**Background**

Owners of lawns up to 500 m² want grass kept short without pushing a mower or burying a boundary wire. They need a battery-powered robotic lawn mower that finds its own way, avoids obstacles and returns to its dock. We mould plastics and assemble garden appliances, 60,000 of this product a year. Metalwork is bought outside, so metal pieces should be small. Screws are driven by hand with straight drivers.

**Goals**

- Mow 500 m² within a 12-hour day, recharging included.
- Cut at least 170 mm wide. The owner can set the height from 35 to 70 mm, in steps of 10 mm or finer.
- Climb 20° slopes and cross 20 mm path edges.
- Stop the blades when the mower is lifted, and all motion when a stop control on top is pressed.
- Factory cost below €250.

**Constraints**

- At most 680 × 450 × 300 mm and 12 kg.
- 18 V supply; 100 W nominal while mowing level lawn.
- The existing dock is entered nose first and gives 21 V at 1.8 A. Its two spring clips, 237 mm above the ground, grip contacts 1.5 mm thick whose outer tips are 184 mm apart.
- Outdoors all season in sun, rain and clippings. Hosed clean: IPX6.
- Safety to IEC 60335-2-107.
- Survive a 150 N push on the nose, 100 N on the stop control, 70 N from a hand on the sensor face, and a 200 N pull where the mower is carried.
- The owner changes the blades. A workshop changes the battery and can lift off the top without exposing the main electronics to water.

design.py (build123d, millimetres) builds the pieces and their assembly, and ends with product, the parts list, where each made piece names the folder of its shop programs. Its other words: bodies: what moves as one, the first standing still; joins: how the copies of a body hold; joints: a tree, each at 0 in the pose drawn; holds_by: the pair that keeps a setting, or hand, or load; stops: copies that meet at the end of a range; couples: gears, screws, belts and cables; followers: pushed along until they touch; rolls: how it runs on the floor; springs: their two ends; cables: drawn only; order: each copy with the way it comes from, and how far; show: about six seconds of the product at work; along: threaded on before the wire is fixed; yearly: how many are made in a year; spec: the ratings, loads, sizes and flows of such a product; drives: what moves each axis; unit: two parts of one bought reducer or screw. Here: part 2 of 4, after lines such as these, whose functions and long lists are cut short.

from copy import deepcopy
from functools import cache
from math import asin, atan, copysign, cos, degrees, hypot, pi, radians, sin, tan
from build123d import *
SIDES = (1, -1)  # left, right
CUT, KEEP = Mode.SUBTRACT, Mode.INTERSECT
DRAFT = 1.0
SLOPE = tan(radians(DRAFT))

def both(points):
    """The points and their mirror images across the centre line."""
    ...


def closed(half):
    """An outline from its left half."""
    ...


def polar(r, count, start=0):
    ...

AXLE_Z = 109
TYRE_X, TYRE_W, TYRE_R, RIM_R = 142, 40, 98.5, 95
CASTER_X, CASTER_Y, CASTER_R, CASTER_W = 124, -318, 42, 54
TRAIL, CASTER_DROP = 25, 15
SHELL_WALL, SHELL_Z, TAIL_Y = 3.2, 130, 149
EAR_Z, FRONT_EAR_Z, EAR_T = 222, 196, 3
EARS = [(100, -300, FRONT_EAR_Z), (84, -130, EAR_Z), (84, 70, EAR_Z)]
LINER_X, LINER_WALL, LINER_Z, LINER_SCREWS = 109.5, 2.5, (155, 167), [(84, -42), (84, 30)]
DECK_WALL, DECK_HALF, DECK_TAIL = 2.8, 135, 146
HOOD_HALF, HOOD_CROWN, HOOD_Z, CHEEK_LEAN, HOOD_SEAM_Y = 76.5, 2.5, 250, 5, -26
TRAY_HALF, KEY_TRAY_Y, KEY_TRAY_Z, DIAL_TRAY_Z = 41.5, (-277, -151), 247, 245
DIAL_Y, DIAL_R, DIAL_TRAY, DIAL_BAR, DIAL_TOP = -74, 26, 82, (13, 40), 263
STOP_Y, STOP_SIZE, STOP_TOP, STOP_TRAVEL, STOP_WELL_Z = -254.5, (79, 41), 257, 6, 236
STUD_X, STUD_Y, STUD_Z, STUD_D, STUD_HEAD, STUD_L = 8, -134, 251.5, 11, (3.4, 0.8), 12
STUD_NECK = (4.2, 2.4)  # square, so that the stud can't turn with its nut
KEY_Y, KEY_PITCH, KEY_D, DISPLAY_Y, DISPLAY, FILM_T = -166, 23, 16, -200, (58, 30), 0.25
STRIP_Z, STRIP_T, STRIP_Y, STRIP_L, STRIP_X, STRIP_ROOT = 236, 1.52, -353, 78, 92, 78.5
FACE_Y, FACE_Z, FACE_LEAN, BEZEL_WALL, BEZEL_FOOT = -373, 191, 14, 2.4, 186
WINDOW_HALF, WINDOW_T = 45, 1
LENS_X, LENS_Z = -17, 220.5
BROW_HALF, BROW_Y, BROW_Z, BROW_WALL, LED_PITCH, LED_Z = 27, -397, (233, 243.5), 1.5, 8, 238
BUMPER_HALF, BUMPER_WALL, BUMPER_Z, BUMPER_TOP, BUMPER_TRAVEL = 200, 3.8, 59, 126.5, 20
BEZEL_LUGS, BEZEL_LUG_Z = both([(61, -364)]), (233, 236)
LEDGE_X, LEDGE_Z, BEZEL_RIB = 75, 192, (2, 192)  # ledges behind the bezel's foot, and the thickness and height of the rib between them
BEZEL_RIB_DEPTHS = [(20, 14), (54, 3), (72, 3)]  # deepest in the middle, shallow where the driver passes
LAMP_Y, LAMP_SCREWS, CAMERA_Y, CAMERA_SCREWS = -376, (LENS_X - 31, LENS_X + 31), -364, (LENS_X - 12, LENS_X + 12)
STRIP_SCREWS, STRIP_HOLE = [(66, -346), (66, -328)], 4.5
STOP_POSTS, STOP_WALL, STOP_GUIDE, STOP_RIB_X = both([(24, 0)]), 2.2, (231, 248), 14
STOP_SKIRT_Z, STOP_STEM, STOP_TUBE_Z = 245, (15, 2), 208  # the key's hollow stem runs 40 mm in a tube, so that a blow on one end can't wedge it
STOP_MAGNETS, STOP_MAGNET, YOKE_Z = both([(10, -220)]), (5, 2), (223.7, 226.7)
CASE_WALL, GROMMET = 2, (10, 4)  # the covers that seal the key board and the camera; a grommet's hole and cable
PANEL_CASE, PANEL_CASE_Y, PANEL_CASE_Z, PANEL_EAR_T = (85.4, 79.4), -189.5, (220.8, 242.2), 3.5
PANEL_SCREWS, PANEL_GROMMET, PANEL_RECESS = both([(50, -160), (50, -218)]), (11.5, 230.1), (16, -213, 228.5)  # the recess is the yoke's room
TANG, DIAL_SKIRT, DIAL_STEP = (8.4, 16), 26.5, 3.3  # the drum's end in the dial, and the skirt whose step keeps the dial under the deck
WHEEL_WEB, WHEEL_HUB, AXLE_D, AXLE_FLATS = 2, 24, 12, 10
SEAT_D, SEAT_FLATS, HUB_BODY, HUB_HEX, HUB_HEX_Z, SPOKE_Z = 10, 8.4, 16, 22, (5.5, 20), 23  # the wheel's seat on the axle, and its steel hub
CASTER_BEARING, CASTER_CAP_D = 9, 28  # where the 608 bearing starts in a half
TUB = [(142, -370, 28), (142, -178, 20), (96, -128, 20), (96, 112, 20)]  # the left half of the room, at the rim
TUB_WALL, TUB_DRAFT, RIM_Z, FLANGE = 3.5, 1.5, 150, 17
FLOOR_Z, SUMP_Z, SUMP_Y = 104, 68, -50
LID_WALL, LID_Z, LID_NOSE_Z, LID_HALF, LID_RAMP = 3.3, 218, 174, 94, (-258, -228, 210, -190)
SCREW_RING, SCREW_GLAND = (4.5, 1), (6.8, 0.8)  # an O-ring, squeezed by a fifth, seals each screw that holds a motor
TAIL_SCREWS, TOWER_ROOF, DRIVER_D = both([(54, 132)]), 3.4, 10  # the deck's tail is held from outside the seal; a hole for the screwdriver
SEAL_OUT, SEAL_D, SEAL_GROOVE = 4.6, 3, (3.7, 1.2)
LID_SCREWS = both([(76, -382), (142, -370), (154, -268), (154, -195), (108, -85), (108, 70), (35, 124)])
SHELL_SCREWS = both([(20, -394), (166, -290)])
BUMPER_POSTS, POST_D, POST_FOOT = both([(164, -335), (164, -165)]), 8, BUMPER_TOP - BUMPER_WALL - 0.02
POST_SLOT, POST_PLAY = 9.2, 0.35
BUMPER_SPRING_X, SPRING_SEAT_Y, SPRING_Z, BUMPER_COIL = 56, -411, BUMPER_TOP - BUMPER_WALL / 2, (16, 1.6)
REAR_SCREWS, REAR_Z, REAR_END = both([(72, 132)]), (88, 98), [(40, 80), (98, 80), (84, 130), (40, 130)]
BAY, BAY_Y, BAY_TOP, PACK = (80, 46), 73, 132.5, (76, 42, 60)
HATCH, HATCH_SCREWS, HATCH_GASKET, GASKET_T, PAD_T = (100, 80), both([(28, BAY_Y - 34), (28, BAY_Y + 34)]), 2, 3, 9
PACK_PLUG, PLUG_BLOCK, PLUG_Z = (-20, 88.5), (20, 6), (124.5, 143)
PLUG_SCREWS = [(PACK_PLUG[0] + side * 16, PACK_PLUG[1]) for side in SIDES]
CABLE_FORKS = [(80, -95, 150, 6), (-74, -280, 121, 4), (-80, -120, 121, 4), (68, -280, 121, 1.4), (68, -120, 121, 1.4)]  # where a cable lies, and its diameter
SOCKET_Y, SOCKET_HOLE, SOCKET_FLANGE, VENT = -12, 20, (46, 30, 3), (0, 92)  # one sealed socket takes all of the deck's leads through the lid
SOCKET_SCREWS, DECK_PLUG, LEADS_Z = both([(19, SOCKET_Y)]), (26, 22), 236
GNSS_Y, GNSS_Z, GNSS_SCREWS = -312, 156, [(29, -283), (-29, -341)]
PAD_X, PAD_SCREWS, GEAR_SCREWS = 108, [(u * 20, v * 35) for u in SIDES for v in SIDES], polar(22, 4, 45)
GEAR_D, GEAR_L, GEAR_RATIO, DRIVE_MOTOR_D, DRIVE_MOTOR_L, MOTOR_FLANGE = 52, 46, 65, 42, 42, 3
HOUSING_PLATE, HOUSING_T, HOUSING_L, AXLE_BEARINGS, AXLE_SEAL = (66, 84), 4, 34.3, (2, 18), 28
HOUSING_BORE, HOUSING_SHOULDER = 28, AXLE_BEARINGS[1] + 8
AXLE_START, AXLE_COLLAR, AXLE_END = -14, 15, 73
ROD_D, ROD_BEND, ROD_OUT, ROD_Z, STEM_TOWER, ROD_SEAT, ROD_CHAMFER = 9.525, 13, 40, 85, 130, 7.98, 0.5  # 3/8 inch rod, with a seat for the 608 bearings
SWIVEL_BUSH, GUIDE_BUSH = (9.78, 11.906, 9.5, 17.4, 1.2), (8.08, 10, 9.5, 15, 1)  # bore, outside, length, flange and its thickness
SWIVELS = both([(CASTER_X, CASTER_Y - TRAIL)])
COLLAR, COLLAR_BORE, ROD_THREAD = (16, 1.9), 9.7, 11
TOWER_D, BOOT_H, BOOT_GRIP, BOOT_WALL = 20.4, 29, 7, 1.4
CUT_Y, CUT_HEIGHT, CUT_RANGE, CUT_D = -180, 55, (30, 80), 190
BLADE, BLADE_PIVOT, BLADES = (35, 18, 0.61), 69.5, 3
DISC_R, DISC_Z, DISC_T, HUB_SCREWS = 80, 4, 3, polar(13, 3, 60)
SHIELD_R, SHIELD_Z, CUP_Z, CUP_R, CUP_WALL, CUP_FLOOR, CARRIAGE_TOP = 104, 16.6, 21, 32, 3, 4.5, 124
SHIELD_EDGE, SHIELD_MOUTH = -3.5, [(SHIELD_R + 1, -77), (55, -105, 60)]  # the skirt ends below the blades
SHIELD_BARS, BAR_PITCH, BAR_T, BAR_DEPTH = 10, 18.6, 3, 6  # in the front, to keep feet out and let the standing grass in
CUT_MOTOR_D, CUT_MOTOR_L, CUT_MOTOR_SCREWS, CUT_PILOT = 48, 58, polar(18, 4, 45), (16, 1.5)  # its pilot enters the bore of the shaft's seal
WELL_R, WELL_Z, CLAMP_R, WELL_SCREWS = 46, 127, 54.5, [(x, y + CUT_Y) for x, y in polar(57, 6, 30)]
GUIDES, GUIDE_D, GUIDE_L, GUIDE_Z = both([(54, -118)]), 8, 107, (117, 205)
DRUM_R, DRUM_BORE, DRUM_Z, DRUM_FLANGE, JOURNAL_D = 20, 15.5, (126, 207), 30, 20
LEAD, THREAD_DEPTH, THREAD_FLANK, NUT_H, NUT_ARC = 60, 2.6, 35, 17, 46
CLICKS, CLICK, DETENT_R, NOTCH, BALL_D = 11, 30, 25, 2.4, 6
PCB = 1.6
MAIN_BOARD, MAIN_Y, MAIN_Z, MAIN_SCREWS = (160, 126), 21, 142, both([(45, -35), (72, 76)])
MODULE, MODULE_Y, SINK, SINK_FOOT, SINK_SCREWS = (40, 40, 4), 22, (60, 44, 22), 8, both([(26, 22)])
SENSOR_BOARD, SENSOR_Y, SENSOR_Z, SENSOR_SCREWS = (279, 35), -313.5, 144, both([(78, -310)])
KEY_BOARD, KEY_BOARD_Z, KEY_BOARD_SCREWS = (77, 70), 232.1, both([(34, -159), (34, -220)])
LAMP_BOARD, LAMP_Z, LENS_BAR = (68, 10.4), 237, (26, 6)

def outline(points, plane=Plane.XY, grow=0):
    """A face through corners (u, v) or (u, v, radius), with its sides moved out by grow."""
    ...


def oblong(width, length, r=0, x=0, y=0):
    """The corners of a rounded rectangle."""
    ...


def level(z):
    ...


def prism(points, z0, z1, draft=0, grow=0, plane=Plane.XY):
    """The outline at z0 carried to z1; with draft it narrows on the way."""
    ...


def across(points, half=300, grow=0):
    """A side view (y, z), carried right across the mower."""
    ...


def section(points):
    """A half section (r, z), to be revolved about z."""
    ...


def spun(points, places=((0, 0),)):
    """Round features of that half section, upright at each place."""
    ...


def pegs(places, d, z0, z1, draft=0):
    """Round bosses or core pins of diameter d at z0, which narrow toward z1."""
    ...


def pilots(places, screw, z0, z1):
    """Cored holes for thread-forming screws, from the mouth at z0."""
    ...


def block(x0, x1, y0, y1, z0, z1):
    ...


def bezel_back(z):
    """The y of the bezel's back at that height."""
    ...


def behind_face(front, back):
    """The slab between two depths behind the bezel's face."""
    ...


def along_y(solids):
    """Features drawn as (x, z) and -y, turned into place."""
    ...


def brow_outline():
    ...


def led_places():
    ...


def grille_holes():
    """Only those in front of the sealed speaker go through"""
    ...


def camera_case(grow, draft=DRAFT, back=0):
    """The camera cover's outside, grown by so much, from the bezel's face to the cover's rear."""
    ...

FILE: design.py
@cache
def make_bezel():
    inner = HOOD_HALF - DECK_WALL - 0.3
    lean = tan(radians(CHEEK_LEAN))
    with BuildPart() as bezel:
        add(prism(closed([(inner + (HOOD_Z - BEZEL_FOOT) * lean, BEZEL_FOOT), (inner + (HOOD_Z - 244.3) * lean, 244.3), (25, 246.4)]), 360, 400, plane=Plane.XZ))
        add(behind_face(0, BEZEL_WALL), mode=KEEP)
        add([prism(oblong(2 * WINDOW_HALF, 80, y=217), 360, 400, plane=Plane.XZ) & behind_face(-1, WINDOW_T),
             prism(oblong(32, 18, 7, LENS_X, LENS_Z), 360, 400, plane=Plane.XZ) & behind_face(-1, WINDOW_T + 0.4)], mode=CUT)
        add(prism(brow_outline(), 380, -BROW_Y, DRAFT, 0.15, Plane.XZ) & behind_face(-30, BEZEL_WALL - 0.3))
        stands = [*pegs([(x, LED_Z) for x in LAMP_SCREWS], 4.8, 386, -LAMP_Y, 0.7), *pegs([(x, LENS_Z) for x in CAMERA_SCREWS], 5, 382, -CAMERA_Y, 0.7)]
        lugs = [prism(oblong(10, BEZEL_LUG_Z[1] - BEZEL_LUG_Z[0], x=x, y=sum(BEZEL_LUG_Z) / 2), -y - 5, 386, -0.6, -0.08, Plane.XZ) for x, y in BEZEL_LUGS]
        thick, z = BEZEL_RIB
        end = BEZEL_RIB_DEPTHS[-1][0]
        rib = prism(oblong(2 * end, thick, y=z), 380, 350, DRAFT, 0.15, Plane.XZ)
        rib &= prism(closed([*((x, bezel_back(z) + deep) for x, deep in BEZEL_RIB_DEPTHS), (end + 1, bezel_back(z) + 2), (end + 1, -390)]), z - 5, z + 5)
        lip = (camera_case(2) - camera_case(0, -DRAFT)) & behind_face(0, BEZEL_WALL + 2) & block(-90, 90, -400, -340, 190, LAMP_Z)  # it locates the cover
        add([s & behind_face(BEZEL_WALL - 0.3, 40) for s in (*along_y(stands), *lugs, rib, lip)])
        add(prism(brow_outline(), 375, -BROW_Y - BROW_WALL, DRAFT, -1.2, Plane.XZ), mode=CUT)
        add([*along_y([*grille_holes(), *pegs(led_places(), 5, 390, 400), *pegs([(LENS_X, LENS_Z)], 14.4, 370, 390),
                       *pilots([(x, LED_Z) for x in LAMP_SCREWS], 2.2, -LAMP_Y, 382.3), *pilots([(x, LENS_Z) for x in CAMERA_SCREWS], 2.2, -CAMERA_Y, 376)]),
             *(prism(oblong(3.3, 12, 1.6, x, y + 4.3), 225, 240) for x, y in BEZEL_LUGS)], mode=CUT)
    return bezel.part


def window_outline():
    """In the plane of the bezel's face, with a notch for the brow."""
    up = lambda z: round((z - FACE_Z) / cos(radians(FACE_LEAN)), 1)
    edge, low = WINDOW_HALF - 0.3, BROW_Z[0] - 0.8
    return [(-edge, up(189.5), 1), (edge, up(189.5), 1), (edge, up(245), 1), (LENS_X + BROW_HALF + 0.6, up(245), 1), (LENS_X + BROW_HALF + 0.6, up(low + 4.3), 2),
            (LENS_X + 14, up(low), 20), (LENS_X - 14, up(low), 20), (-edge, up(low + 4.4), 1)]


@cache
def make_camera_window():
    with BuildPart() as window:
        extrude(outline(window_outline()), WINDOW_T)
    return window.part


@cache
def make_lamp_lens():
    """Three light pipes on a bar; z runs forward from the brow's inside."""
    reach = -BROW_Y + LAMP_Y - BROW_WALL - 2
    with BuildPart() as lens:
        add(prism(oblong(*LENS_BAR, 2), 0, -1.6))
        add(spun([(0, -reach), (1.8, -reach), (2.2, -1), (2.45, -1), (2.45, BROW_WALL + 0.8, 1.4), (0, BROW_WALL + 0.8)], [(k * LED_PITCH, 0) for k in (-1, 0, 1)]))
    return lens.part


def strip_outline():
    """The left strip: a blade outside the cheek and a tongue inside."""
    front, rear = STRIP_Y - STRIP_L / 2, STRIP_Y + STRIP_L / 2
    (x, y0), (_, y1) = STRIP_SCREWS
    return [(STRIP_ROOT, front, 1), (STRIP_X, front, 4), (STRIP_X, rear, 1.5), (STRIP_ROOT, rear, 1), (STRIP_ROOT, y1 + 6, 0.8), (x - 5.5, y1 + 6, 2),
            (x - 5.5, y0 - 6, 2), (STRIP_ROOT, y0 - 6, 0.8)]


@cache
def make_charging_strip():
    with BuildPart() as strip:
        extrude(outline(strip_outline()), STRIP_T)
        add(pegs(STRIP_SCREWS, STRIP_HOLE, -1, 3), mode=CUT)
    return strip.part


# ---------------------------------------------------------------- controls

@cache
def make_stop_key():
    """z = 0 at the skirt's lower edge. The stem guides it; the posts carry the springs and the yoke."""
    height, (stem, stem_wall) = STOP_TOP - STOP_SKIRT_Z, STOP_STEM
    roof, foot, tip = height - STOP_WALL, STOP_GUIDE[0] - STOP_SKIRT_Z, STOP_TUBE_Z - STOP_SKIRT_Z
    with BuildPart() as key:
        add(prism(oblong(*STOP_SIZE, 5), 0, height, DRAFT))
        fillet(key.edges().group_by(Axis.Z)[-1], 2)
        add(prism(oblong(*STOP_SIZE, 5), -1, roof, DRAFT, -STOP_WALL), mode=CUT)
        add([*pegs(STOP_POSTS, 6.3, roof + 1, foot, 0.5), *pegs([(0, 0)], stem, roof + 1, tip, 0.5)])
        add([prism(oblong(1.5, STOP_SIZE[1] - STOP_WALL, x=side * STOP_RIB_X), roof + 1, 2, 0.7) for side in SIDES])
        add([*pilots(STOP_POSTS, 2.9, foot, roof - 1), *pegs([(0, 0)], stem - 2 * stem_wall, tip - 1, roof, 0.5)], mode=CUT)
    return key.part


YOKE_SEAT, MAGNET_Z = STOP_GUIDE[0] - 3, YOKE_Z[1] - 1


@cache
def make_stop_yoke():
    """It keeps the key in the deck, and holds the two magnets up under the key board's Hall switches until the key is pressed"""
    x, (z0, z1), tube = STOP_POSTS[0][0], YOKE_Z, STOP_STEM[0] / 2 + 3.3
    posts, tongue, end = [(x, STOP_Y) for x, _ in STOP_POSTS], PANEL_RECESS[0] - 1.3, PANEL_RECESS[1] - 2
    half = [(tongue, end, 3), (tongue, STOP_Y + 23, 4), (x + 6, STOP_Y + 8, 4), (x + 6, STOP_Y - 6, 5), (tube, STOP_Y - 6, 1), (tube, STOP_Y + tube, tube - 0.5)]
    with BuildPart() as yoke:
        add(prism([*half, *[(-x, y, r) for x, y, r in reversed(half)]], z0, z1, DRAFT))
        add([*pegs(posts, 10, z1 - 1, STOP_GUIDE[0], DRAFT), *pegs(STOP_MAGNETS, 8, z1 - 1, MAGNET_Z + STOP_MAGNET[1], DRAFT)])
        add([*pegs(posts, 6.4, z0 - 1, YOKE_SEAT, DRAFT), *pegs(posts, 3.3, z0, STOP_GUIDE[0] + 1),
             *seat(STOP_MAGNETS, STOP_MAGNET[0] + 0.15, MAGNET_Z + STOP_MAGNET[1], MAGNET_Z, 0.3)], mode=CUT)
    return yoke.part


def panel_case(inset):
    """The panel cover's outside, or its inside."""
    (z0, z1), (half, y, roof) = PANEL_CASE_Z, PANEL_RECESS
    with BuildPart() as case:
        add(prism(oblong(*PANEL_CASE, 6, y=PANEL_CASE_Y), z1 + inset, z0 + inset, DRAFT, inset * (SLOPE - 1)))
        add(prism(oblong(2 * half, 40, 3, y=y - 20), roof + inset, z0 - 1, -DRAFT, inset), mode=CUT)
    return case.part


PANEL_HOLE = (PANEL_GROMMET[0], PANEL_CASE_Y + PANEL_CASE[1] / 2 - (PANEL_CASE_Z[1] - PANEL_GROMMET[1]) * SLOPE, PANEL_GROMMET[1])


@cache
def make_panel_cover():
    """It seals the key board against the deck's underside; its ears stop on the deck's bosses"""
    top, (x, y, z) = PANEL_CASE_Z[1], PANEL_HOLE
    with BuildPart() as cover:
        add(panel_case(0))
        add([prism(oblong(14, 9, 2, u - copysign(2.5, u), v), top, top - PANEL_EAR_T, DRAFT) for u, v in PANEL_SCREWS])
        add([panel_case(CASE_WALL), *pegs(PANEL_SCREWS, 3.3, top - 5, top + 1), *along_y(pegs([(x, z)], GROMMET[0], -y - 1, CASE_WALL + 1 - y))], mode=CUT)
    return cover.part


def panel_gasket_outlines():
    width, length = PANEL_CASE
    return oblong(width + 2, length + 2, 7, y=PANEL_CASE_Y), oblong(width - 6, length - 6, 3, y=PANEL_CASE_Y)


@cache
def make_panel_gasket():
    outer, inner = panel_gasket_outlines()
    with BuildPart() as gasket:
        extrude(outline(outer) - outline(inner), GASKET_T)
    return gasket.part


def tang_outline():
    """Round at one end, so that the dial goes on one way only."""
    return [(x, y, TANG[0] / 2 - 0.4 if y < 0 else 1.5) for x, y in oblong(*TANG)]


@cache
def make_dial():
    """z = 0 at the tray's floor; the pointer looks to -y."""
    top = DIAL_TOP - DIAL_TRAY_Z
    with BuildPart() as dial:
        add(prism(oblong(*DIAL_BAR, 5), 0, top, DRAFT, 0.2))
        fillet(dial.edges().group_by(Axis.Z)[-1], 1.2)
        revolve(section([(0, 1), (DIAL_R - 0.1, 1, 0.6), (DIAL_R, -DIAL_STEP), (DIAL_R + 2.5, -DIAL_STEP), (DIAL_R + 2.9, -DIAL_SKIRT), (DIAL_R + 1.1, -DIAL_SKIRT),
                         (DIAL_R + 0.7, -DIAL_STEP - 2), (DIAL_R - 1.9, -DIAL_STEP - 2),
                         (DIAL_R - 2, -1.3), (0, -1.3)]), Axis.Z)
        add(prism(oblong(DIAL_BAR[0] + 0.6, TANG[1] + 5, 1), 0, -2.5, DRAFT))
        add([prism(tang_outline(), -2.6, top - 2.3, 0.5, 0.16), prism(tang_outline(), -2.6, -1.5, 45, 1.2),
             *(prism(oblong(TANG[0], 7.6, 2.5, y=side * 14), -2, top - 2.3, 0.5) for side in SIDES),
             prism(oblong(1.4, 12, y=-11), top + 1, top - 0.5)], mode=CUT)
    return dial.part


@cache
def make_rain_stud():
    with BuildPart() as stud:
        with BuildSketch(Plane.XZ):
            with BuildLine():
                crown = TangentArc((0, STUD_HEAD[0]), (STUD_D / 2, STUD_HEAD[1]), tangent=(1, 0))
                Polyline(crown @ 1, (STUD_D / 2, 0), (2, 0), (2, 0.5 - STUD_L), (1.5, -STUD_L), (0, -STUD_L), crown @ 0)  # M4
            make_face()
        revolve(axis=Axis.Z)
        add(prism(oblong(STUD_NECK[0], STUD_NECK[0]), 0, -STUD_NECK[1]))
    return stud.part


# ---------------------------------------------------------------- chassis

def tub_outline():
    return [*TUB, *[(-x, y, r) for x, y, r in reversed(TUB)]]


def tower(places, z0, z1, top_r, wall, floor=3, draft=DRAFT):
    """A hollow post that opens through the floor at z0: the post, and its hollow."""
    lean = (z1 - z0) * tan(radians(draft))
    return spun([(0, z0 + 1), (top_r + lean, z0 + 1), (top_r, z1), (0, z1)],
                places), spun([(0, z0 - 1), (top_r + lean - wall, z0 - 1), (top_r - wall + floor * SLOPE, z1 - floor), (0, z1 - floor)], places)


def seat(places, d, z0, z1, lead=0.5):
    """A bore from its mouth at z0 to its floor at z1, with a lead-in."""
    way = copysign(1, z1 - z0)
    return spun([(0, z0 - way * 0.2), (d / 2 + lead + 0.2, z0 - way * 0.2), (d / 2, z0 + way * lead), (d / 2, z1), (0, z1)], places)


def glands(places, z, way):
    """Recesses for the screws' O-rings, sunk from the face at z."""
    return pegs(places, SCREW_GLAND[0], z - way * 0.2, z + way * SCREW_GLAND[1])


def seal_groove(z0, z1):
    return prism(tub_outline(), z0, z1, grow=SEAL_OUT + SEAL_GROOVE[0] / 2) - prism(tub_outline(), z0, z1, grow=SEAL_OUT - SEAL_GROOVE[0] / 2)


def on_axle(side):
    """The frame of a wheel drive: z runs outward from the tub's pad."""
    return Rot(0, 0, 90 - 90 * side) * Pos(PAD_X, 0, AXLE_Z) * Rot(0, 90, 0)


def bay(grow=0):
    return prism(oblong(*BAY, 4, y=BAY_Y), SUMP_Z + (1 if grow > TUB_WALL / 2 else -1), BAY_TOP + grow, DRAFT, grow)


@cache
def tub_body(inset=0):
    top = RIM_Z + inset
    with BuildPart() as body:
        add(prism(tub_outline(), top, 60, TUB_DRAFT, TUB_WALL - inset * (1 - tan(radians(TUB_DRAFT)))))
        add(across([(-400, 170), (-400, FLOOR_Z), (SUMP_Y, FLOOR_Z, 3), (SUMP_Y + 3, SUMP_Z, 7), (150, SUMP_Z), (150, 170)], grow=-inset), mode=KEEP)
    return body.part


TUB_POSTS = (MAIN_SCREWS, SUMP_Z, MAIN_Z), (SENSOR_SCREWS, FLOOR_Z, SENSOR_Z), (GNSS_SCREWS, FLOOR_Z, GNSS_Z)


def tub_towers():
    """Posts under the boards and the satellite antenna, and the drum's pivot."""
    solid, hollow = zip(*(tower(places, floor, top - 9, 5.3, 2.2) for places, floor, top in TUB_POSTS))
    z0, r = DRUM_Z[0], DRUM_BORE - 0.15
    pivot = spun([(0, FLOOR_Z + 1), (r + 3.4, FLOOR_Z + 1), (r + 3, z0), (r, z0), (r - 0.1, z0 + 9), (r - 1, z0 + 10), (0, z0 + 10)], [(0, DIAL_Y)])
    inside = spun([(0, FLOOR_Z - 1), (r + 0.4, FLOOR_Z - 1), (r, z0 - 3), (r - 2.8, z0 - 2), (r - 3, z0 + 7), (0, z0 + 7)], [(0, DIAL_Y)])
    return [*sum(solid, []), *pivot], [*sum(hollow, []), *inside]


def motor_pad():
    """A ring with four screw bosses on the tub's side, in the frame of the drive."""
    ring = pegs([(0, 0)], GEAR_D + 9, 0, -11.5, -DRAFT)
    webs = [Rot(0, 0, degrees(atan(y / x))) * prism(oblong(2 * hypot(x, y), 2.6), -1.5, -11.5, -0.5) for x, y in PAD_SCREWS[:2]]
    return [*ring, *webs, *pegs(PAD_SCREWS, 8.6, 0, -12.5, -0.5)]


def motor_holes():
    return [*seat([(0, 0)], GEAR_D + 0.8, 0, -16), *pilots(PAD_SCREWS, 4.2, 0, -10.5)]


def floor_ribs():
    top, front = FLOOR_Z + TUB_WALL, TUB[0][1] + 0.5
    runs = [(2.4, -228 - front, x, (front - 228) / 2) for x in (-95, -20, 20, 95)] + [(284, 2.4, 0, y) for y in (-310, -265, -229)] + [(94, 2.4, x, CUT_Y)
        for x in (-95, 95)]
    return [prism(oblong(w, l, 0, x, y), top - 1, top + 8, DRAFT) for w, l, x, y in runs]


def tower_webs():
    """Eight webs tie each caster's tower to the floor, the walls and the floor's ribs."""
    floor, top = FLOOR_Z + TUB_WALL, STEM_TOWER - BOOT_GRIP - 1
    slope = spun([(0, floor - 1), (42, floor - 1), (42, floor + 4), (18, top), (0, top)])[0]
    star = [Pos(*at) * Rot(0, 0, 45 * k) * (prism(oblong(90, 2.6), floor - 1, top + 1, 0.7) & slope) for at in SWIVELS for k in range(4)]
    return [web & tub_body(TUB_WALL / 2) for web in star]


def hanging_posts():
    """The bumper's guide posts and the rear cover's bosses, each with a web to the tub's wall."""
    under, shoulder = RIM_Z - TUB_WALL, BUMPER_TOP + POST_PLAY
    web = lambda x, y, low: prism(oblong(44, 2.6, 0, x - copysign(22, x), y) if abs(x) > 150 else oblong(2.6, 22, 0, x, y - copysign(11, y)), under + 1, low, 0.5)
    return [*spun([(0, under + 1), (6.3, under + 1), (6, shoulder), (POST_D / 2, shoulder), (POST_D / 2 - 0.03, POST_FOOT), (0, POST_FOOT)], BUMPER_POSTS),
            *pegs(REAR_SCREWS, 12.6, under + 1, REAR_Z[1], 0.6), *(web(x, y, shoulder + 1) for x, y in BUMPER_POSTS), *(web(x, y, REAR_Z[1] + 1) for x, y in REAR_SCREWS)]


def cable_forks():
    """Each holds a cable that runs fore and aft."""
    return [prism(oblong(d + 7, 3.2, 0, x, y), FLOOR_Z + 1, z + d, 0.5) - prism(oblong(d - 0.2, 2 * d, d / 2 - 0.2, x, z + d / 2), -y - 3, 3 - y, plane=Plane.XZ)
            for x, y, z, d in CABLE_FORKS]


def rod_sockets(z0, z1, lead):
    """The left guide rod is located. The right one floats sideways, so that no error in their spacing jams the carriage."""
    (left, (x, y)), d = GUIDES, GUIDE_D + 0.12
    way, slot = copysign(1, z1 - z0), oblong(d + 0.8, d, d / 2 - 0.05, x, y)
    return [*seat([left], d, z0, z1, lead), prism(slot, z0, z1), prism(slot, z0 - way * 0.2, z0 + way * (lead + 0.1), 45, lead + 0.2)]


@cache
def make_tub():
    floor, under = FLOOR_Z + TUB_WALL, RIM_Z - TUB_WALL
    posts, hollows = tub_towers()
    with BuildPart() as tub:
        add(tub_body())
        add([prism(tub_outline(), under, RIM_Z, grow=FLANGE), *pegs([*SHELL_SCREWS, *BUMPER_POSTS, *REAR_SCREWS], 17, under, RIM_Z)])
        add([prism(oblong(24, 14, 0, x - copysign(12, x), y) if abs(x) > 150 else oblong(14, 14, 0, x, y - copysign(7, y)), under, RIM_Z)
             for x, y in (*SHELL_SCREWS, *BUMPER_POSTS, *REAR_SCREWS)])
        add([*(on_axle(side) * s for side in SIDES for s in motor_pad()), *hanging_posts(),
             *(prism(oblong(2.4, 8, 0, side * BUMPER_SPRING_X + u * (BUMPER_COIL[0] / 2 + 1.6), TUB[0][1] - 4.5), under + 1, BUMPER_TOP - 8, 0.5)
               for side in SIDES for u in SIDES)])
        add(tub_body(TUB_WALL), mode=CUT)
        add([bay(TUB_WALL), *posts, *floor_ribs(), *tower_webs(), *pegs([(0, CUT_Y)], 2 * WELL_R + 7.4, floor - 1, WELL_Z, 0.5),
             *pegs(WELL_SCREWS, 6.6, floor - 1, WELL_Z + 1.5, 0.5),
             *cable_forks(), *pegs(PLUG_SCREWS, 6.2, BAY_TOP + 1, PLUG_Z[1], 0.5), *pegs(SWIVELS, TOWER_D, floor - 1, STEM_TOWER, 0.5),
             *pegs(GUIDES, 14.5, floor - 1, GUIDE_Z[0], DRAFT), *pegs([(DETENT_R, DIAL_Y)], 11, floor - 1, DRUM_Z[0] - 0.5, 0.5),
             *pegs(HATCH_SCREWS, 8.6, SUMP_Z + 1, SUMP_Z + 15, DRAFT), *(boss for places, _, top in TUB_POSTS for boss in pegs(places, 6.2, top - 10, top, 0.5))])
        add([bay(), *hollows, seal_groove(RIM_Z - SEAL_GROOVE[1], RIM_Z + 1), *(on_axle(side) * s for side in SIDES for s in motor_holes()),
             *pegs([(0, CUT_Y)], 2 * WELL_R + 1, FLOOR_Z - 1, WELL_Z + 1, DRAFT), *pegs(TAIL_SCREWS, DRIVER_D, under - 1, RIM_Z + 1),
             *pegs([*LID_SCREWS, *SHELL_SCREWS], 4.6, under - 1, RIM_Z + 1), *pilots(REAR_SCREWS, 4.2, REAR_Z[1], REAR_Z[1] + 13),
             *pegs(REAR_SCREWS, 7.4, RIM_Z + 1, REAR_Z[1] + 12, 0.6), *pilots(HATCH_SCREWS, 4.2, SUMP_Z, SUMP_Z + 12),
             *pilots(BUMPER_POSTS, 4.2, POST_FOOT, 136), *pegs(BUMPER_POSTS, 7.4, RIM_Z + 1, 138, DRAFT), *pilots(WELL_SCREWS, 2.9, WELL_Z + 1.5, WELL_Z - 10),
             *(hole for places, _, top in TUB_POSTS for hole in pilots(places, 2.9, top, top - 9.5)), *rod_sockets(GUIDE_Z[0], floor, 0.5),
             *bush_seats(SWIVELS, SWIVEL_BUSH[1] - 0.09, FLOOR_Z, STEM_TOWER), *seat([(DETENT_R, DIAL_Y)], BALL_D + 0.2, DRUM_Z[0] - 0.5, floor, 0.3),
             *pilots(PLUG_SCREWS, 2.9, PLUG_Z[1], BAY_TOP + 2),
             prism(oblong(*PLUG_BLOCK, 1, *PACK_PLUG), BAY_TOP - 1, BAY_TOP + 5, DRAFT, 0.35)], mode=CUT)
    return tub.part


def bush_seats(places, d, z0, z1):
    """A through bore with a seat for a flanged bush at each end."""
    r = d / 2
    return spun([(0, z0 - 0.1), (r + 0.45, z0 - 0.1), (r, z0 + 0.4), (r, z0 + 9.5), (r - 0.3, (z0 + z1) / 2), (r, z1 - 9.5), (r, z1 - 0.4), (r + 0.45, z1 + 0.1),
                 (0, z1 + 0.1)], places)

@cache
def lid_body(inset=0):
    foot, lean = RIM_Z - inset * 2, tan(radians(2))
    hat = [(170, 130), (170, LID_NOSE_Z), (LID_HALF, LID_NOSE_Z, 0.5), (LID_HALF - (LID_Z + 2 - LID_NOSE_Z) * lean, LID_Z + 2)]
    with BuildPart() as body:
        add(prism(tub_outline(), foot, 230, TUB_DRAFT, -inset * (1 - 2 * tan(radians(TUB_DRAFT)))))
        add(across([(-400, 130), (-400, LID_NOSE_Z), (LID_RAMP[0], LID_NOSE_Z, 6), (*LID_RAMP[1:3], 14), (LID_RAMP[3], LID_Z, 40), (150, LID_Z), (150, 130)], grow=-inset),
            mode=KEEP)
        add(prism([*hat, *[(-p[0], *p[1:]) for p in reversed(hat)]], -200, 400, grow=-inset, plane=Plane.XZ), mode=KEEP)
    return body.part


def ear_rests():
    """Two ribs under each of the shell's ears, with room for its screw's head between them."""
    return [prism(oblong(16, 2.2, 0, x, y + side * 6), z + 0.1, (LID_NOSE_Z if z == FRONT_EAR_Z else LID_Z) - 1, -0.6) for x, y, z in both(EARS) for side in SIDES]


@cache
def make_lid():
    top, roof = RIM_Z + TUB_WALL, LID_Z - LID_WALL
    posts, hollows = tower(TAIL_SCREWS, RIM_Z, LID_Z, 7.2, 2.6, TOWER_ROOF)
    webs = [prism(oblong(2.2, 24, 0, x, y - 13), LID_Z - 8, top - 1, -0.5) for x, y in TAIL_SCREWS]
    with BuildPart() as lid:
        add(lid_body())
        add([prism(tub_outline(), RIM_Z, top, grow=FLANGE), prism(tub_outline(), RIM_Z + 1, RIM_Z - 4, 6, -0.2), *pegs(LID_SCREWS, 8.6, top - 1, top + 12, 0.5),
             *ear_rests(), *posts, *webs, *pegs(TAIL_SCREWS, 20, RIM_Z, top), *pegs([(0, DIAL_Y)], 36.5, LID_Z - 1, LID_Z + 5.5, DRAFT)])
        add(lid_body(LID_WALL), mode=CUT)
        add([*pegs(GUIDES, 14.5, roof + 1, GUIDE_Z[1], DRAFT), *pegs([*both(LINER_SCREWS), *SOCKET_SCREWS], 6.4, roof + 1, LID_Z - 10.5, DRAFT),
             *pegs([(0, DIAL_Y)], JOURNAL_D + 7, roof + 1, DRUM_Z[1] + 0.3, DRAFT),
             *pegs(SWIVELS, 5, LID_NOSE_Z - 1, STEM_TOWER + BOOT_H + 0.5, 0.8)])
        add([*hollows, seal_groove(RIM_Z - 1, RIM_Z + SEAL_GROOVE[1]), *pilots(LID_SCREWS, 4.2, RIM_Z, top + 9.8), *pegs(TAIL_SCREWS, 4.6, roof - 1, LID_Z + 1),
             *rod_sockets(GUIDE_Z[1], roof, 1.5), *seat([(0, DIAL_Y)], JOURNAL_D + 0.35, DRUM_Z[1] + 0.3, LID_Z + 2, 1.5),
             *seat([(0, DIAL_Y)], 30, LID_Z + 5.5, LID_Z + 0.5), *pegs([(0, SOCKET_Y)], SOCKET_HOLE, roof - 1, LID_Z + 1, -DRAFT),
             *pilots([*both(LINER_SCREWS), *SOCKET_SCREWS], 2.9, LID_Z, LID_Z - 8), *pegs([VENT], 6, roof - 1, LID_Z + 1)], mode=CUT)
    return lid.part


@cache
def make_main_seal():
    path = outline(tub_outline(), grow=SEAL_OUT).outer_wire()
    with BuildPart() as seal:
        with BuildSketch(Plane(path @ 0, z_dir=path % 0)):
            Circle(SEAL_D / 2)
        sweep(path=path)
    return seal.part


@cache
def rear_body(inset=0):
    top = BUMPER_TOP + inset
    with BuildPart() as body:
        add(prism([(-117, 60), (117, 60), (117, TAIL_Y + 1, 14), (-117, TAIL_Y + 1, 14)], top, REAR_Z[0] + inset, 7, -inset * 0.88))
        add(prism(oblong(100, 19, 6, y=129), REAR_Z[0] - 1, REAR_Z[0] + 26 + inset, 3, inset), mode=CUT)  # the grip for carrying
    return body.part


@cache
def make_rear_cover():
    posts, hollows = tower(REAR_SCREWS, *REAR_Z, 7, 2.4)
    with BuildPart() as cover:
        add(rear_body())
        add(rear_body(3), mode=CUT)
        add([prism(tub_outline(), RIM_Z, 80, TUB_DRAFT, TUB_WALL + 0.8), across(REAR_END)], mode=CUT)
        add(posts)
        add([*hollows, *pegs(REAR_SCREWS, 4.6, REAR_Z[1] - 5, REAR_Z[1] + 1)], mode=CUT)
    return cover.part


@cache
def make_hatch():
    """z = 0 at the face that presses the gasket; the bosses stop on the tub."""
    places = [(x, y - BAY_Y) for x, y in HATCH_SCREWS]
    with BuildPart() as hatch:
        add(prism(oblong(*HATCH, 8), 0, -3, DRAFT))
        add([*pegs(places, 8.6, -1, HATCH_GASKET), prism(oblong(*BAY, 4), -1, 3.5, 5, -0.2)])
        add(prism(oblong(*BAY, 4), -2, -7, 2, 4.4) - prism(oblong(*BAY, 4), -7, -2, 2, 2.4))  # a rib behind the gasket
        add([prism(oblong(2.2, BAY[1] + 6, x=side * places[0][0]), -2, -6.5, 2) for side in SIDES])
        add([prism(oblong(*BAY, 4), 4, 0, 2, -2.6), *pegs(places, 4.6, -4, 3)], mode=CUT)
    return hatch.part


def gasket_outlines():
    return oblong(BAY[0] + 13, BAY[1] + 13, 9), oblong(BAY[0] + 0.6, BAY[1] + 0.6, 4)


@cache
def make_hatch_gasket():
    outer, inner = gasket_outlines()
    with BuildPart() as gasket:
        extrude(outline(outer) - outline(inner), GASKET_T)
    return gasket.part


def pad_outline():
    return oblong(BAY[0] - 4.6, BAY[1] - 4.6, 2)


@cache
def make_battery_pad():
    with BuildPart() as pad:
        extrude(outline(pad_outline()), PAD_T)
    return pad.part


# ---------------------------------------------------------------- wheel drives

@cache
def make_axle_housing():
    shoulder = HOUSING_SHOULDER
    with BuildPart() as housing:
        add(prism(oblong(*HOUSING_PLATE, 10), 0, HOUSING_T, 2))
        revolve(section([(0, 1), (17.6, 1), (17.3, shoulder + 1), (15.3, shoulder + 3), (15.2, HOUSING_L), (0, HOUSING_L)]), Axis.Z)
        for turn in (0, 90):
            add(Rot(0, 0, turn) * (prism(oblong(70, 2.8), 1, 30, 0.7) & spun([(0, 1), (31, 1), (31, HOUSING_T + 1), (16, shoulder), (0, shoulder)])[0]))
        add([*seat([(0, 0)], HOUSING_BORE, 0, shoulder), *pegs([(0, 0)], 21, 0, HOUSING_L), *seat([(0, 0)], 24, HOUSING_L, AXLE_SEAL), *pegs(PAD_SCREWS, 4.6, -1, 6),
             *pegs(GEAR_SCREWS, 4.4, -1, 6), *glands(GEAR_SCREWS, 0, 1),
             *spun([(27.1, -1), (29.9, -1), (29.9, 1.5), (27.1, 1.5)])], mode=CUT)  # groove for an O-ring 55 x 2
    return housing.part


HUB_FACES = TYRE_X - PAD_X + WHEEL_WEB, TYRE_X - PAD_X + WHEEL_WEB + WHEEL_HUB
WHEEL_SEAT = HUB_FACES[0], HUB_FACES[1] - 2  # it ends inside the hub, so that the nut clamps the hub against the shoulder
AXLE_FLAT_SPANS, AXLE_THREAD = ((AXLE_FLATS, AXLE_START, -1), (SEAT_FLATS, *WHEEL_SEAT)), WHEEL_SEAT[1] + 1.5  # M8


def axle_profile():
    """Radius and z, from the gearbox's end to the thread's; the bearings sit 0.01 tight."""
    r, (b0, b1), (shoulder, end), seat = (AXLE_D + 0.01) / 2, AXLE_BEARINGS, WHEEL_SEAT, SEAT_D / 2 - 0.02
    return [(r - 0.6, AXLE_START), (r, AXLE_START + 0.6), (r, b0 + 8), (AXLE_COLLAR / 2, b0 + 8), (AXLE_COLLAR / 2, b1), (r, b1), (r, shoulder - 0.8),
            (r - 0.25, shoulder), (seat, shoulder), (seat, end - 0.6), (seat - 0.6, end), (4, end), (4, AXLE_END - 0.9), (3.1, AXLE_END)]


@cache
def make_axle():
    with BuildPart() as axle:
        revolve(section([(0, AXLE_START), *axle_profile(), (0, AXLE_END)]), Axis.Z)
        add([block(side * flats / 2, side * 9, -9, 9, *span) for side in SIDES for flats, *span in AXLE_FLAT_SPANS], mode=CUT)
    return axle.part


# ---------------------------------------------------------------- casters

ROD_SHOULDER = CASTER_BEARING + 7  # the screw clamps both inner rings and the spacer against it
AXLE_TIP = ROD_SHOULDER - 0.4
STEM_TOP = STEM_TOWER + SWIVEL_BUSH[4] + CASTER_DROP


def rod_corners(hand):
    """The rod about its swivel: axle, leg, bridge, stem."""
    return [(-hand * AXLE_TIP, TRAIL, CASTER_R), (hand * ROD_OUT, TRAIL, CASTER_R), (hand * ROD_OUT, 0, ROD_Z), (0, 0, ROD_Z), (0, 0, STEM_TOP)]


def bent_rod(hand):
    corners = rod_corners(hand)
    with BuildPart() as rod:
        with BuildLine() as path:
            FilletPolyline(*corners, radius=ROD_BEND)
        with BuildSketch(Plane(corners[0], z_dir=(hand, 0, 0))):
            Circle(ROD_D / 2)
        sweep(path=path.line)
        hole = spun([(0, -1), (2, -1), (2, ROD_THREAD), (1.65, ROD_THREAD), (1.65, ROD_THREAD + 3), (0.1, ROD_THREAD + 3.9), (0, ROD_THREAD + 3.9)])[0]  # M4
        length, r = AXLE_TIP + ROD_SHOULDER, ROD_SEAT / 2
        seat = spun([(r - ROD_CHAMFER - 1, -1), (ROD_D, -1), (ROD_D, length), (r, length), (r, ROD_CHAMFER)])[0]
        lead_in = spun([(ROD_D / 2 - ROD_CHAMFER - 1, -1), (ROD_D / 2 + 1, -1), (ROD_D / 2 + 1, ROD_CHAMFER + 1)])[0]
        add([*(Plane(corners[0], z_dir=(hand, 0, 0)) * cut for cut in (hole, seat)), *(Plane(corners[-1], z_dir=(0, 0, -1)) * cut for cut in (hole, lead_in))], mode=CUT)
    return rod.part


@cache
def make_left_caster_rod():
    return bent_rod(1)


@cache
def make_right_caster_rod():
    return bent_rod(-1)


@cache
def make_collar():
    d, h = COLLAR
    bore = COLLAR_BORE / 2
    with BuildPart() as collar:
        revolve(section([(bore, 0), (d / 2, 0), (d / 2, h), (bore, h)]), Axis.Z)
    return collar.part


@cache
def make_stem_boot():
    """It shuts the caster's tower off from the box. z = 0 at the tower's top; a post of the lid keeps it on."""
    low, high = TOWER_D / 2 - 0.36, TOWER_D / 2 - 0.56
    with BuildPart() as boot:
        revolve(section([(low + 0.4, -BOOT_GRIP), (low + BOOT_WALL, -BOOT_GRIP), (high + BOOT_WALL, BOOT_H, 2.5), (0, BOOT_H), (0, BOOT_H - BOOT_WALL),
                         (high, BOOT_H - BOOT_WALL, 1.1), (low, 0.8 - BOOT_GRIP)]), Axis.Z)
    return boot.part


# ---------------------------------------------------------------- cutter and height mechanism

MOTOR_FACE = CUP_Z + CUP_FLOOR
NUT_Z, GUIDE_FOOT, DRUM_NECK = CARRIAGE_TOP - NUT_H / 2, GUIDE_Z[0] + 1 - CUT_RANGE[0], DIAL_TRAY_Z - 2.5 - DRUM_Z[0]


def thread(r0, r1, play, start, turn, z):
    """A length of the height thread's groove between two radii, less its play. It passes +x at z."""
    half = lambda r: 1.2 - play + (r - DRUM_R + THREAD_DEPTH) * tan(radians(THREAD_FLANK))
    path = Edge.make_helix(LEAD, LEAD * turn / 360, DRUM_R)
    ridge = Solid.sweep(section([(r0, -half(r0)), (r1, -half(r1)), (r1, half(r1)), (r0, half(r0))]), path, is_frenet=True)
    return Pos(0, 0, z + start * LEAD / 360) * Rot(0, 0, start) * ridge


@cache
def make_height_drum():
    """z = 0 at its foot. Two starts of 60 mm lead, and a notch for each 5 mm."""
    foot, top = DRUM_Z
    length, neck, r = top - foot, DRUM_NECK, JOURNAL_D / 2
    with BuildPart() as drum:
        revolve(section([(DRUM_BORE + 0.6, 0), (DRUM_FLANGE, 0), (DRUM_FLANGE, 4), (DRUM_R, 4), (DRUM_R, length - 0.8), (DRUM_R - 0.8, length), (r, length),
                         (r, neck - 3), (r - 1, neck), (0, neck), (0, neck - 2.5),
                         (r - 3.1, neck - 2.5), (r - 2.7, length - 3), (DRUM_BORE - 0.65, length - 3), (DRUM_BORE, 0.6)]), Axis.Z)
        for start, turn in ((-212, 225), (13, 235)):
            add([Rot(0, 0, a) * thread(DRUM_R - THREAD_DEPTH, DRUM_R + 0.5, 0, start, turn, CUT_HEIGHT + NUT_Z - foot) for a in (0, 180)], mode=CUT)
        add(prism(tang_outline(), neck - 1, neck + 12, 0.5, 0.05) & prism(oblong(*TANG), neck + 12, neck - 1, -20, -0.7))
        notch = prism([(-NOTCH - 1, -1), (NOTCH + 1, -1), (0, NOTCH)], DETENT_R - 3.5, DETENT_R + 3.5, plane=Plane.YZ)
        add([prism(oblong(TANG[0] - 4.8, TANG[1] - 5.2, 1.5), neck + 13, neck, DRAFT), *(Rot(0, 0, k * CLICK) * notch for k in range(-(CLICKS // 2), CLICKS // 2 + 1))],
            mode=CUT)
    return drum.part


def nut_thread():
    return [Pos(0, DIAL_Y - CUT_Y) * Rot(0, 0, a) * thread(DRUM_R - THREAD_DEPTH + 0.35, DRUM_R + 1.2, 0.15, -NUT_ARC / 2, NUT_ARC, NUT_Z) for a in (0, 180)]


def guide_places():
    return [(x, y - CUT_Y) for x, y in GUIDES]


@cache
def make_carriage():
    """The motor's cup, with the arm that carries the nut and the guide bushes."""
    top, nut_y, (gx, gy) = CARRIAGE_TOP, DIAL_Y - CUT_Y, guide_places()[0]
    under, floor, bore = top - 3, MOTOR_FACE, DRUM_R + 0.4
    pilot, seal = CUT_PILOT[0] / 2, floor - CUT_PILOT[1] - 5
    flare = (top - CUP_Z) * SLOPE
    half = [(22, -40, 25), (gx + 17, gy + 2, 11), (22, nut_y + 28, 18)]
    struts = [((0, 0), (gx, gy)), ((0, 0), (-gx, gy)), ((0, nut_y), (gx, gy)), ((0, nut_y), (-gx, gy)), ((0, 0), (0, nut_y)), ((-gx, gy), (gx, gy))]
    with BuildPart() as carriage:
        add(prism([*half, *[(-x, y, r) for x, y, r in reversed(half)]], under, top))
        add([Pos((x0 + x1) / 2, (y0 + y1) / 2) * Rot(0, 0, Vector(x1 - x0, y1 - y0).get_signed_angle(Vector(1, 0))) * prism(oblong(hypot(x1 - x0, y1 - y0), 2.6),
            under + 1, top - 15, DRAFT) for (x0, y0), (x1, y1) in struts])
        add([*spun([(0, SHIELD_Z + 0.9), (10.4, SHIELD_Z + 0.9), (10.5, CUP_Z), (CUP_R, CUP_Z), (CUP_R + flare, top), (0, top)]),
             *pegs(guide_places(), 16.6, under + 1, GUIDE_FOOT, 0.5), *pegs([(0, nut_y)], 2 * bore + 7, under + 1, top - NUT_H, DRAFT)])
        add([*spun([(0, 10), (5, 10), (5, seal), (pilot, seal), (pilot, floor - 0.3), (pilot + 0.3, floor), (CUP_R - CUP_WALL, floor),
                    (CUP_R - CUP_WALL + flare, top + 1), (0, top + 1)]),
             *spun([(0, top - NUT_H - 1), (bore + 0.1, top - NUT_H - 1), (bore, NUT_Z), (bore + 0.1, top + 1), (0, top + 1)], [(0, nut_y)]),
             *bush_seats(guide_places(), 10.06, GUIDE_FOOT, top), *pegs(CUT_MOTOR_SCREWS, 4.4, CUP_Z - 1, floor + 1), *glands(CUT_MOTOR_SCREWS, floor, -1),
             cable_notch()], mode=CUT)
        add(nut_thread())
        flat, wall = CUT_MOTOR_D / 2 + 0.2, CUP_R - CUP_WALL + 0.5
        rib = prism([(flat, floor - 1), (wall, floor - 1), (wall, floor + 14), (flat + 0.2, floor + 6)], -2, 2, plane=Plane.XZ) & prism(oblong(80, 2), floor - 1, top, 0.5)
        add([Rot(0, 0, a) * Pos(0, y) * rib for a in (0, 180) for y in (-8, 8)])  # they turn the motor's square flange onto its screw holes
    return carriage.part


def cable_notch(grow=0):
    top = CARRIAGE_TOP
    return prism([(-6.5, top + 1), (-4.5, top - 16, 3.5), (4.5, top - 16, 3.5), (6.5, top + 1)], 24, 50, grow=grow, plane=Plane.YZ)


BELLOWS_Z, BELLOWS_WALL = CUT_HEIGHT + CUP_Z - 1.5, (1, 1.8)


def bellows_line():
    """The middle of its wall: from the lip under the cup (z = 0), through six folds, to the flange on the well."""
    z0, z1, inner, outer = 0.75, WELL_Z + 0.75 - BELLOWS_Z, CUP_R + 4, WELL_R - 2
    pitch = (z1 - z0 - 5) / 6.5
    return [(CUP_R - 5, z0), (inner - 1, z0), *[(inner if k % 2 else outer, z0 + (k + 1) * pitch / 2) for k in range(13)], (outer, z1), (WELL_R + 6, z1)]


def bellows_side(way):
    """The outer (1) or inner (-1) face of the wall; lip and flange are clamped from 1.8 to 1.5."""
    line = [Vector(*p) for p in bellows_line()]
    normals = [(b - a).normalized().cross(Vector(0, 0, way)) for a, b in zip(line, line[1:])]
    halves = [BELLOWS_WALL[k in (0, len(normals) - 1)] / 2 for k in range(len(normals))]
    mitres = [(n * (g - n.dot(m) * h) + m * (h - n.dot(m) * g)) / (1 - n.dot(m) ** 2) for n, m, g, h in zip(normals, normals[1:], halves, halves[1:])]
    return [tuple(p + move)[:2] for p, move in zip(line, [normals[0] * halves[0], *mitres, normals[-1] * halves[-1]])]


@cache
def make_bellows():
    with BuildPart() as bellows:
        revolve(section([*bellows_side(1), *reversed(bellows_side(-1))]), Axis.Z)
    return bellows.part


@cache
def make_clamp_ring():
    places = [(x, y - CUT_Y) for x, y in WELL_SCREWS]
    with BuildPart() as ring:
        add([*pegs([(0, 0)], 2 * CLAMP_R, 0, 3, 2), *pegs(places, 10, 0, 3, 2), *spun([(WELL_R + 1, 2), (WELL_R + 3.5, 2), (WELL_R + 3.3, 9), (WELL_R + 1.2, 9)])])
        add([*pegs([(0, 0)], 2 * WELL_R - 2, 4, -1, 2), *pegs(places, 3.3, -1, 4)], mode=CUT)
    return ring.part


def shield_body(profile):
    """That half section, round the rear and straight along both sides."""
    with BuildPart() as body:
        revolve(section(profile), Axis.Z, 180)
        add([prism([(side * p[0], *p[1:]) for p in profile], 0, SHIELD_R + 10, plane=Plane.XZ) for side in SIDES])
    return body.part


@cache
def make_shield():
    top = SHIELD_Z + 2.9
    half = [(SHIELD_R + 1, SHIELD_R + 1), *SHIELD_MOUTH]
    plan = [*half, *[(-p[0], *p[1:]) for p in reversed(half)]]
    behind = prism(plan, SHIELD_EDGE - 1, SHIELD_Z + 2, 3, -BAR_DEPTH)
    bars = [prism(oblong(BAR_T, 45, x=(k - (SHIELD_BARS - 1) / 2) * BAR_PITCH, y=-90), SHIELD_Z + 1, SHIELD_EDGE, 0.5) - behind for k in range(SHIELD_BARS)]
    with BuildPart() as shield:
        add(shield_body([(0, SHIELD_Z), (SHIELD_R - 6.5, SHIELD_Z, 5), (SHIELD_R - 3, SHIELD_EDGE), (SHIELD_R, SHIELD_EDGE), (SHIELD_R - 4, top, 8), (0, top)]))
        add(bars)
        add(prism(plan, top + 1, SHIELD_EDGE - 1, DRAFT), mode=KEEP)
        add([*spun([(30.6, SHIELD_Z + 0.1), (30.8, 10), (32.8, 10), (33, SHIELD_Z + 0.1)]), *pegs(CUT_MOTOR_SCREWS, 9, top - 1, CUP_Z)])
        way_in = prism([(-2.4, 0), (2.4, 0), (2, SET_SCREW_Z + 2), (-2, SET_SCREW_Z + 2)], 20, 40, plane=Plane.XZ)  # for the set screw's driver
        add([*pegs([(0, 0)], 21.4, SHIELD_Z - 1, top + 1), *pegs(CUT_MOTOR_SCREWS, 4.4, SHIELD_Z - 1, CUP_Z + 1), way_in], mode=CUT)
    return shield.part


HUB_TOP, HUB_FLOOR, HUB_BORE, HUB_HOLE, SET_SCREW_Z = SHIELD_Z - 0.1, DISC_Z + 2.5, 8.02, 4.5, 13.6


def hub_profile():
    face = DISC_Z + DISC_T
    return [(6.5, DISC_Z), (6.95, DISC_Z + 0.45), (6.95, face), (18, face), (18, face + 4), (9, face + 4), (9, HUB_TOP - 0.4), (8.6, HUB_TOP)]


@cache
def make_hub():
    with BuildPart() as hub:
        revolve(section([(HUB_HOLE / 2, DISC_Z), *hub_profile(), (HUB_BORE / 2 + 0.4, HUB_TOP), (HUB_BORE / 2, HUB_TOP - 0.4), (HUB_BORE / 2, HUB_FLOOR),
                         (HUB_HOLE / 2, HUB_FLOOR)]), Axis.Z)
        add([*pegs(HUB_SCREWS, 4, DISC_Z, 12), Plane.YZ * pegs([(0, SET_SCREW_Z)], 4, 0, 10)[0]], mode=CUT)  # M4
    return hub.part


BLADE_PAD = 1.0  # the disc's pads lie this far above the cutting plane


@cache
def make_disc():
    z0, z1 = DISC_Z, DISC_Z + DISC_T
    pivots = polar(BLADE_PIVOT, BLADES)
    with BuildPart() as disc:
        revolve(section([(7.1, z0), (50, z0), (58, z0 - 2), (DISC_R, z0 - 2), (DISC_R - 0.1, z1 - 2), (58.4, z1 - 2), (50.4, z1), (28.8, z1), (28.6, 14.5), (26.8, 14.5),
                         (26.6, z1), (7.1, z1)]), Axis.Z)
        add([*pegs(pivots, 11, z0, BLADE_PAD, 10), *pegs(pivots, 10.5, z0, BLADE_PAD + 10, 2)])
        add([*pegs(pivots, 4.95, 0, BLADE_PAD + 7.6), *pegs(HUB_SCREWS, 4.4, 0, 10)], mode=CUT)
    return disc.part


BLADE_HOLE, BLADE_BEVEL, BLADE_LAND, BLADE_SOCKET, BLADE_RELIEF = 6.4, 20, 0.05, (3, 2), (3.1, 1.1)
BLADE_TIP = round(((CUT_D / 2) ** 2 - (BLADE[1] / 2) ** 2) ** 0.5 - BLADE_PIVOT, 1)


def blade_outline():
    return oblong(BLADE[0], BLADE[1], 0.5, BLADE_TIP - BLADE[0] / 2)


@cache
def make_blade():
    """About its pivot; both long edges are ground."""
    _, width, t = BLADE
    run = t / tan(radians(BLADE_BEVEL))
    with BuildPart() as blade:
        extrude(outline(blade_outline()), t)
        add(prism(closed([(width / 2 + 1, -1), (width / 2 + 1, BLADE_LAND), (width / 2, BLADE_LAND), (width / 2 - run, t + BLADE_LAND)]), -20, 40, plane=Plane.YZ),
            mode=KEEP)
        add(pegs([(0, 0)], BLADE_HOLE, -1, 2), mode=CUT)
    return blade.part


def blade_screw_profile(shank):
    """z = 0 under the head; the shoulder leaves the blade free."""
    return [(0, 2.8), (4.3, 2.8), (5, 2), (5, 0), (3, 0), (3, -BLADE_PAD), (shank / 2, -BLADE_PAD), (shank / 2, -BLADE_PAD - 6), (0, -BLADE_PAD - 6)]


@cache
def make_blade_screw():
    with BuildPart() as screw:
        revolve(section(blade_screw_profile(4)), Axis.Z)
        add(spun([(BLADE_RELIEF[0] / 2, -BLADE_PAD), (3, -BLADE_PAD), (3, -BLADE_PAD - BLADE_RELIEF[1]), (BLADE_RELIEF[0] / 2, -BLADE_PAD - BLADE_RELIEF[1])]), mode=CUT)
        with BuildSketch(level(2.8)):
            RegularPolygon(BLADE_SOCKET[0] / 2, 6, major_radius=False)
        extrude(amount=-BLADE_SOCKET[1], mode=CUT)
    return screw.part


# ---------------------------------------------------------------- boards

def board(corners, holes, d=3.2):
    with BuildPart() as bare:
        extrude(outline(corners), PCB)
        add(pegs(holes, d, -1, 3), mode=CUT)
    return bare.part


MAIN_SHAPE = oblong(*MAIN_BOARD, 3, y=MAIN_Y), [*MAIN_SCREWS, *SINK_SCREWS]
SENSOR_SHAPE = oblong(*SENSOR_BOARD, 3, y=SENSOR_Y), SENSOR_SCREWS
KEY_SHAPE = oblong(*KEY_BOARD, 2, y=PANEL_CASE_Y - 0.5), KEY_BOARD_SCREWS
LAMP_SHAPE = oblong(*LAMP_BOARD, 1, LENS_X, LAMP_Z), [(x, LED_Z) for x in LAMP_SCREWS], 2.4


@cache
def make_main_board():
    return board(*MAIN_SHAPE)


@cache
def make_sensor_board():
    return board(*SENSOR_SHAPE)


@cache
def make_key_board():
    return board(*KEY_SHAPE)


@cache
def make_lamp_board():
    return board(*LAMP_SHAPE)


def film_outline():
    y0, y1 = STOP_Y + STOP_SIZE[1] / 2 + 1.2, KEY_TRAY_Y[1] - 0.4
    return oblong(2 * TRAY_HALF - 0.8, y1 - y0, 5.5, y=(y0 + y1) / 2)


@cache
def make_key_film():
    with BuildPart() as film:
        extrude(outline(film_outline()), FILM_T)
    return film.part


SINK_GAP = MODULE[2] + 0.8  # under the heat sink: the module and its squeezed pad
SINK_THREAD = SINK_GAP + 3


def sink_outline():
    """Its section (x, z): two feet on the board, a bridge over the module, and fins."""
    half, height, base, span = SINK[0] / 2, SINK[2], SINK_THREAD, SINK[0] / 2 - SINK_FOOT
    fins = [p for k in range(9) for x in [-half + 0.9 + k * (2 * half - 1.8) / 8] for p in ((x - 0.9, base), (x - 0.9, height), (x + 0.9, height), (x + 0.9, base))]
    return [*fins[1:-1], (half, 0), (span, 0), (span, SINK_GAP), (-span, SINK_GAP), (-span, 0), (-half, 0)]


@cache
def make_heat_sink():
    with BuildPart() as sink:
        extrude(outline(sink_outline(), Plane.XZ), SINK[1] / 2, both=True)
        add(pegs([(x, 0) for x, _ in SINK_SCREWS], 3, -1, SINK_THREAD + 1), mode=CUT)  # M3
    return sink.part


def coil(outer, wire, length):
    with BuildPart() as spring:
        revolve(section([(outer / 2 - wire, 0), (outer / 2, 0), (outer / 2, length), (outer / 2 - wire, length)]), Axis.Z)
    return spring.part


BALL_Z = DRUM_Z[0] + NOTCH - BALL_D / 2 / sin(radians(45))
SPRING_WALL_Y = TUB[0][1] - TUB_WALL + (RIM_Z - SPRING_Z - BUMPER_COIL[0] / 2) * tan(radians(TUB_DRAFT))
BUMPER_SPRING = (*BUMPER_COIL, round(SPRING_WALL_Y - SPRING_SEAT_Y, 2))  # outside, wire, fitted length
KEY_SPRING = (12, 0.8, STOP_TOP - STOP_WALL - STOP_WELL_Z)
DETENT_SPRING = (5.6, 0.7, round(BALL_Z - (BALL_D ** 2 / 4 - 2.1 ** 2) ** 0.5 - FLOOR_Z - TUB_WALL, 2))


def make_bumper_spring():
    return coil(*BUMPER_SPRING)


def make_key_spring():
    return coil(*KEY_SPRING)


def make_detent_spring():
    return coil(*DETENT_SPRING)


# ---------------------------------------------------------------- bought parts

def round_part(*half):
    with BuildPart() as part:
        revolve(section(half), Axis.Z)
    return part.part


def washer(bore, outside, t):
    return round_part((bore / 2, 0), (outside / 2, 0), (outside / 2, t), (bore / 2, t))


def disc_magnet(d, t):
    return round_part((0, 0), (d / 2, 0), (d / 2, t), (0, t))


def bearing_rings(bore, middle, outside, width):
    """The inner ring, and the outer one with its seals."""
    r, r1 = bore / 2, outside / 2
    return (round_part((r, 0.3), (r + 0.3, 0), (middle / 2, 0), (middle / 2, width), (r + 0.3, width), (r, width - 0.3)),
            round_part((middle / 2 + 0.1, 0.3), (r1 - 1.6, 0.3), (r1 - 1.6, 0), (r1 - 0.3, 0), (r1, 0.3), (r1, width - 0.3), (r1 - 0.3, width), (r1 - 1.6, width),
                       (r1 - 1.6, width - 0.3), (middle / 2 + 0.1, width - 0.3)))


@cache
def tapping_screw(d, length):
    head, high = 0.95 * d, 0.83 * d
    return round_part((0, -length), (0.1 * d, -length), (d / 2, 0.8 * d - length), (d / 2, 0), (head, 0), (head, 0.58 * high), (0.65 * head, high), (0, high))


@cache
def machine_screw(d, length, head, high):
    return round_part((0, -length), (0.39 * d, -length), (d / 2, 0.12 * d - length), (d / 2, 0), (head / 2, 0), (head / 2, 0.3 * high), (0.25 * head, high), (0, high))


def hex_nut(d, flats, high, collar=0):
    with BuildPart() as nut:
        with BuildSketch():
            RegularPolygon(flats / 2, 6, major_radius=False)
        extrude(amount=high)
        add(pegs([(0, 0)], flats - 1, 1, high + collar))
        add(pegs([(0, 0)], d, -1, 20), mode=CUT)
    return nut.part


def o_ring(bore, cord):
    with BuildPart() as ring:
        Torus((bore + cord) / 2, cord / 2)
    return ring.part


def shaft_seal(bore, outside, width):
    """As sold, its case is 0.2 over the bore, and its lip 0.4 under the shaft."""
    return round_part((bore / 2 - 0.2, width - 1.5), (bore / 2 + 1, 0), (outside / 2 + 0.1, 0), (outside / 2 + 0.1, width), (outside / 2 - 1, width),
                      (outside / 2 - 1.2, 1.2), (bore / 2 + 1.9, 1.2), (bore / 2 + 1.4, width - 0.5), (bore / 2 + 0.4, width - 0.5))


def make_bush(bore, outside, length, flange, t):
    """Flanged plain bearing; z = 0 under the flange."""
    r, end = outside / 2, t - length
    return round_part((bore / 2, t), (flange / 2, t), (flange / 2, 0), (r, 0), (r, end + 0.4), (r - 0.4, end), (bore / 2, end))


def make_grommet():
    """Slit along one side, so that it goes round a lead whose plug has passed the hole; z = 0 at the wall's outside. The slit lies shut"""
    r, bore, inner = GROMMET[0] / 2, GROMMET[1] / 2 - 0.2, -CASE_WALL
    return round_part((bore, 1.5), (r + 1.5, 1.5, 0.6), (r + 1.5, 0), (r + 0.25, 0), (r + 0.25, inner), (r + 1, inner), (r - 0.5, inner - 1.5), (bore, inner - 1.5))
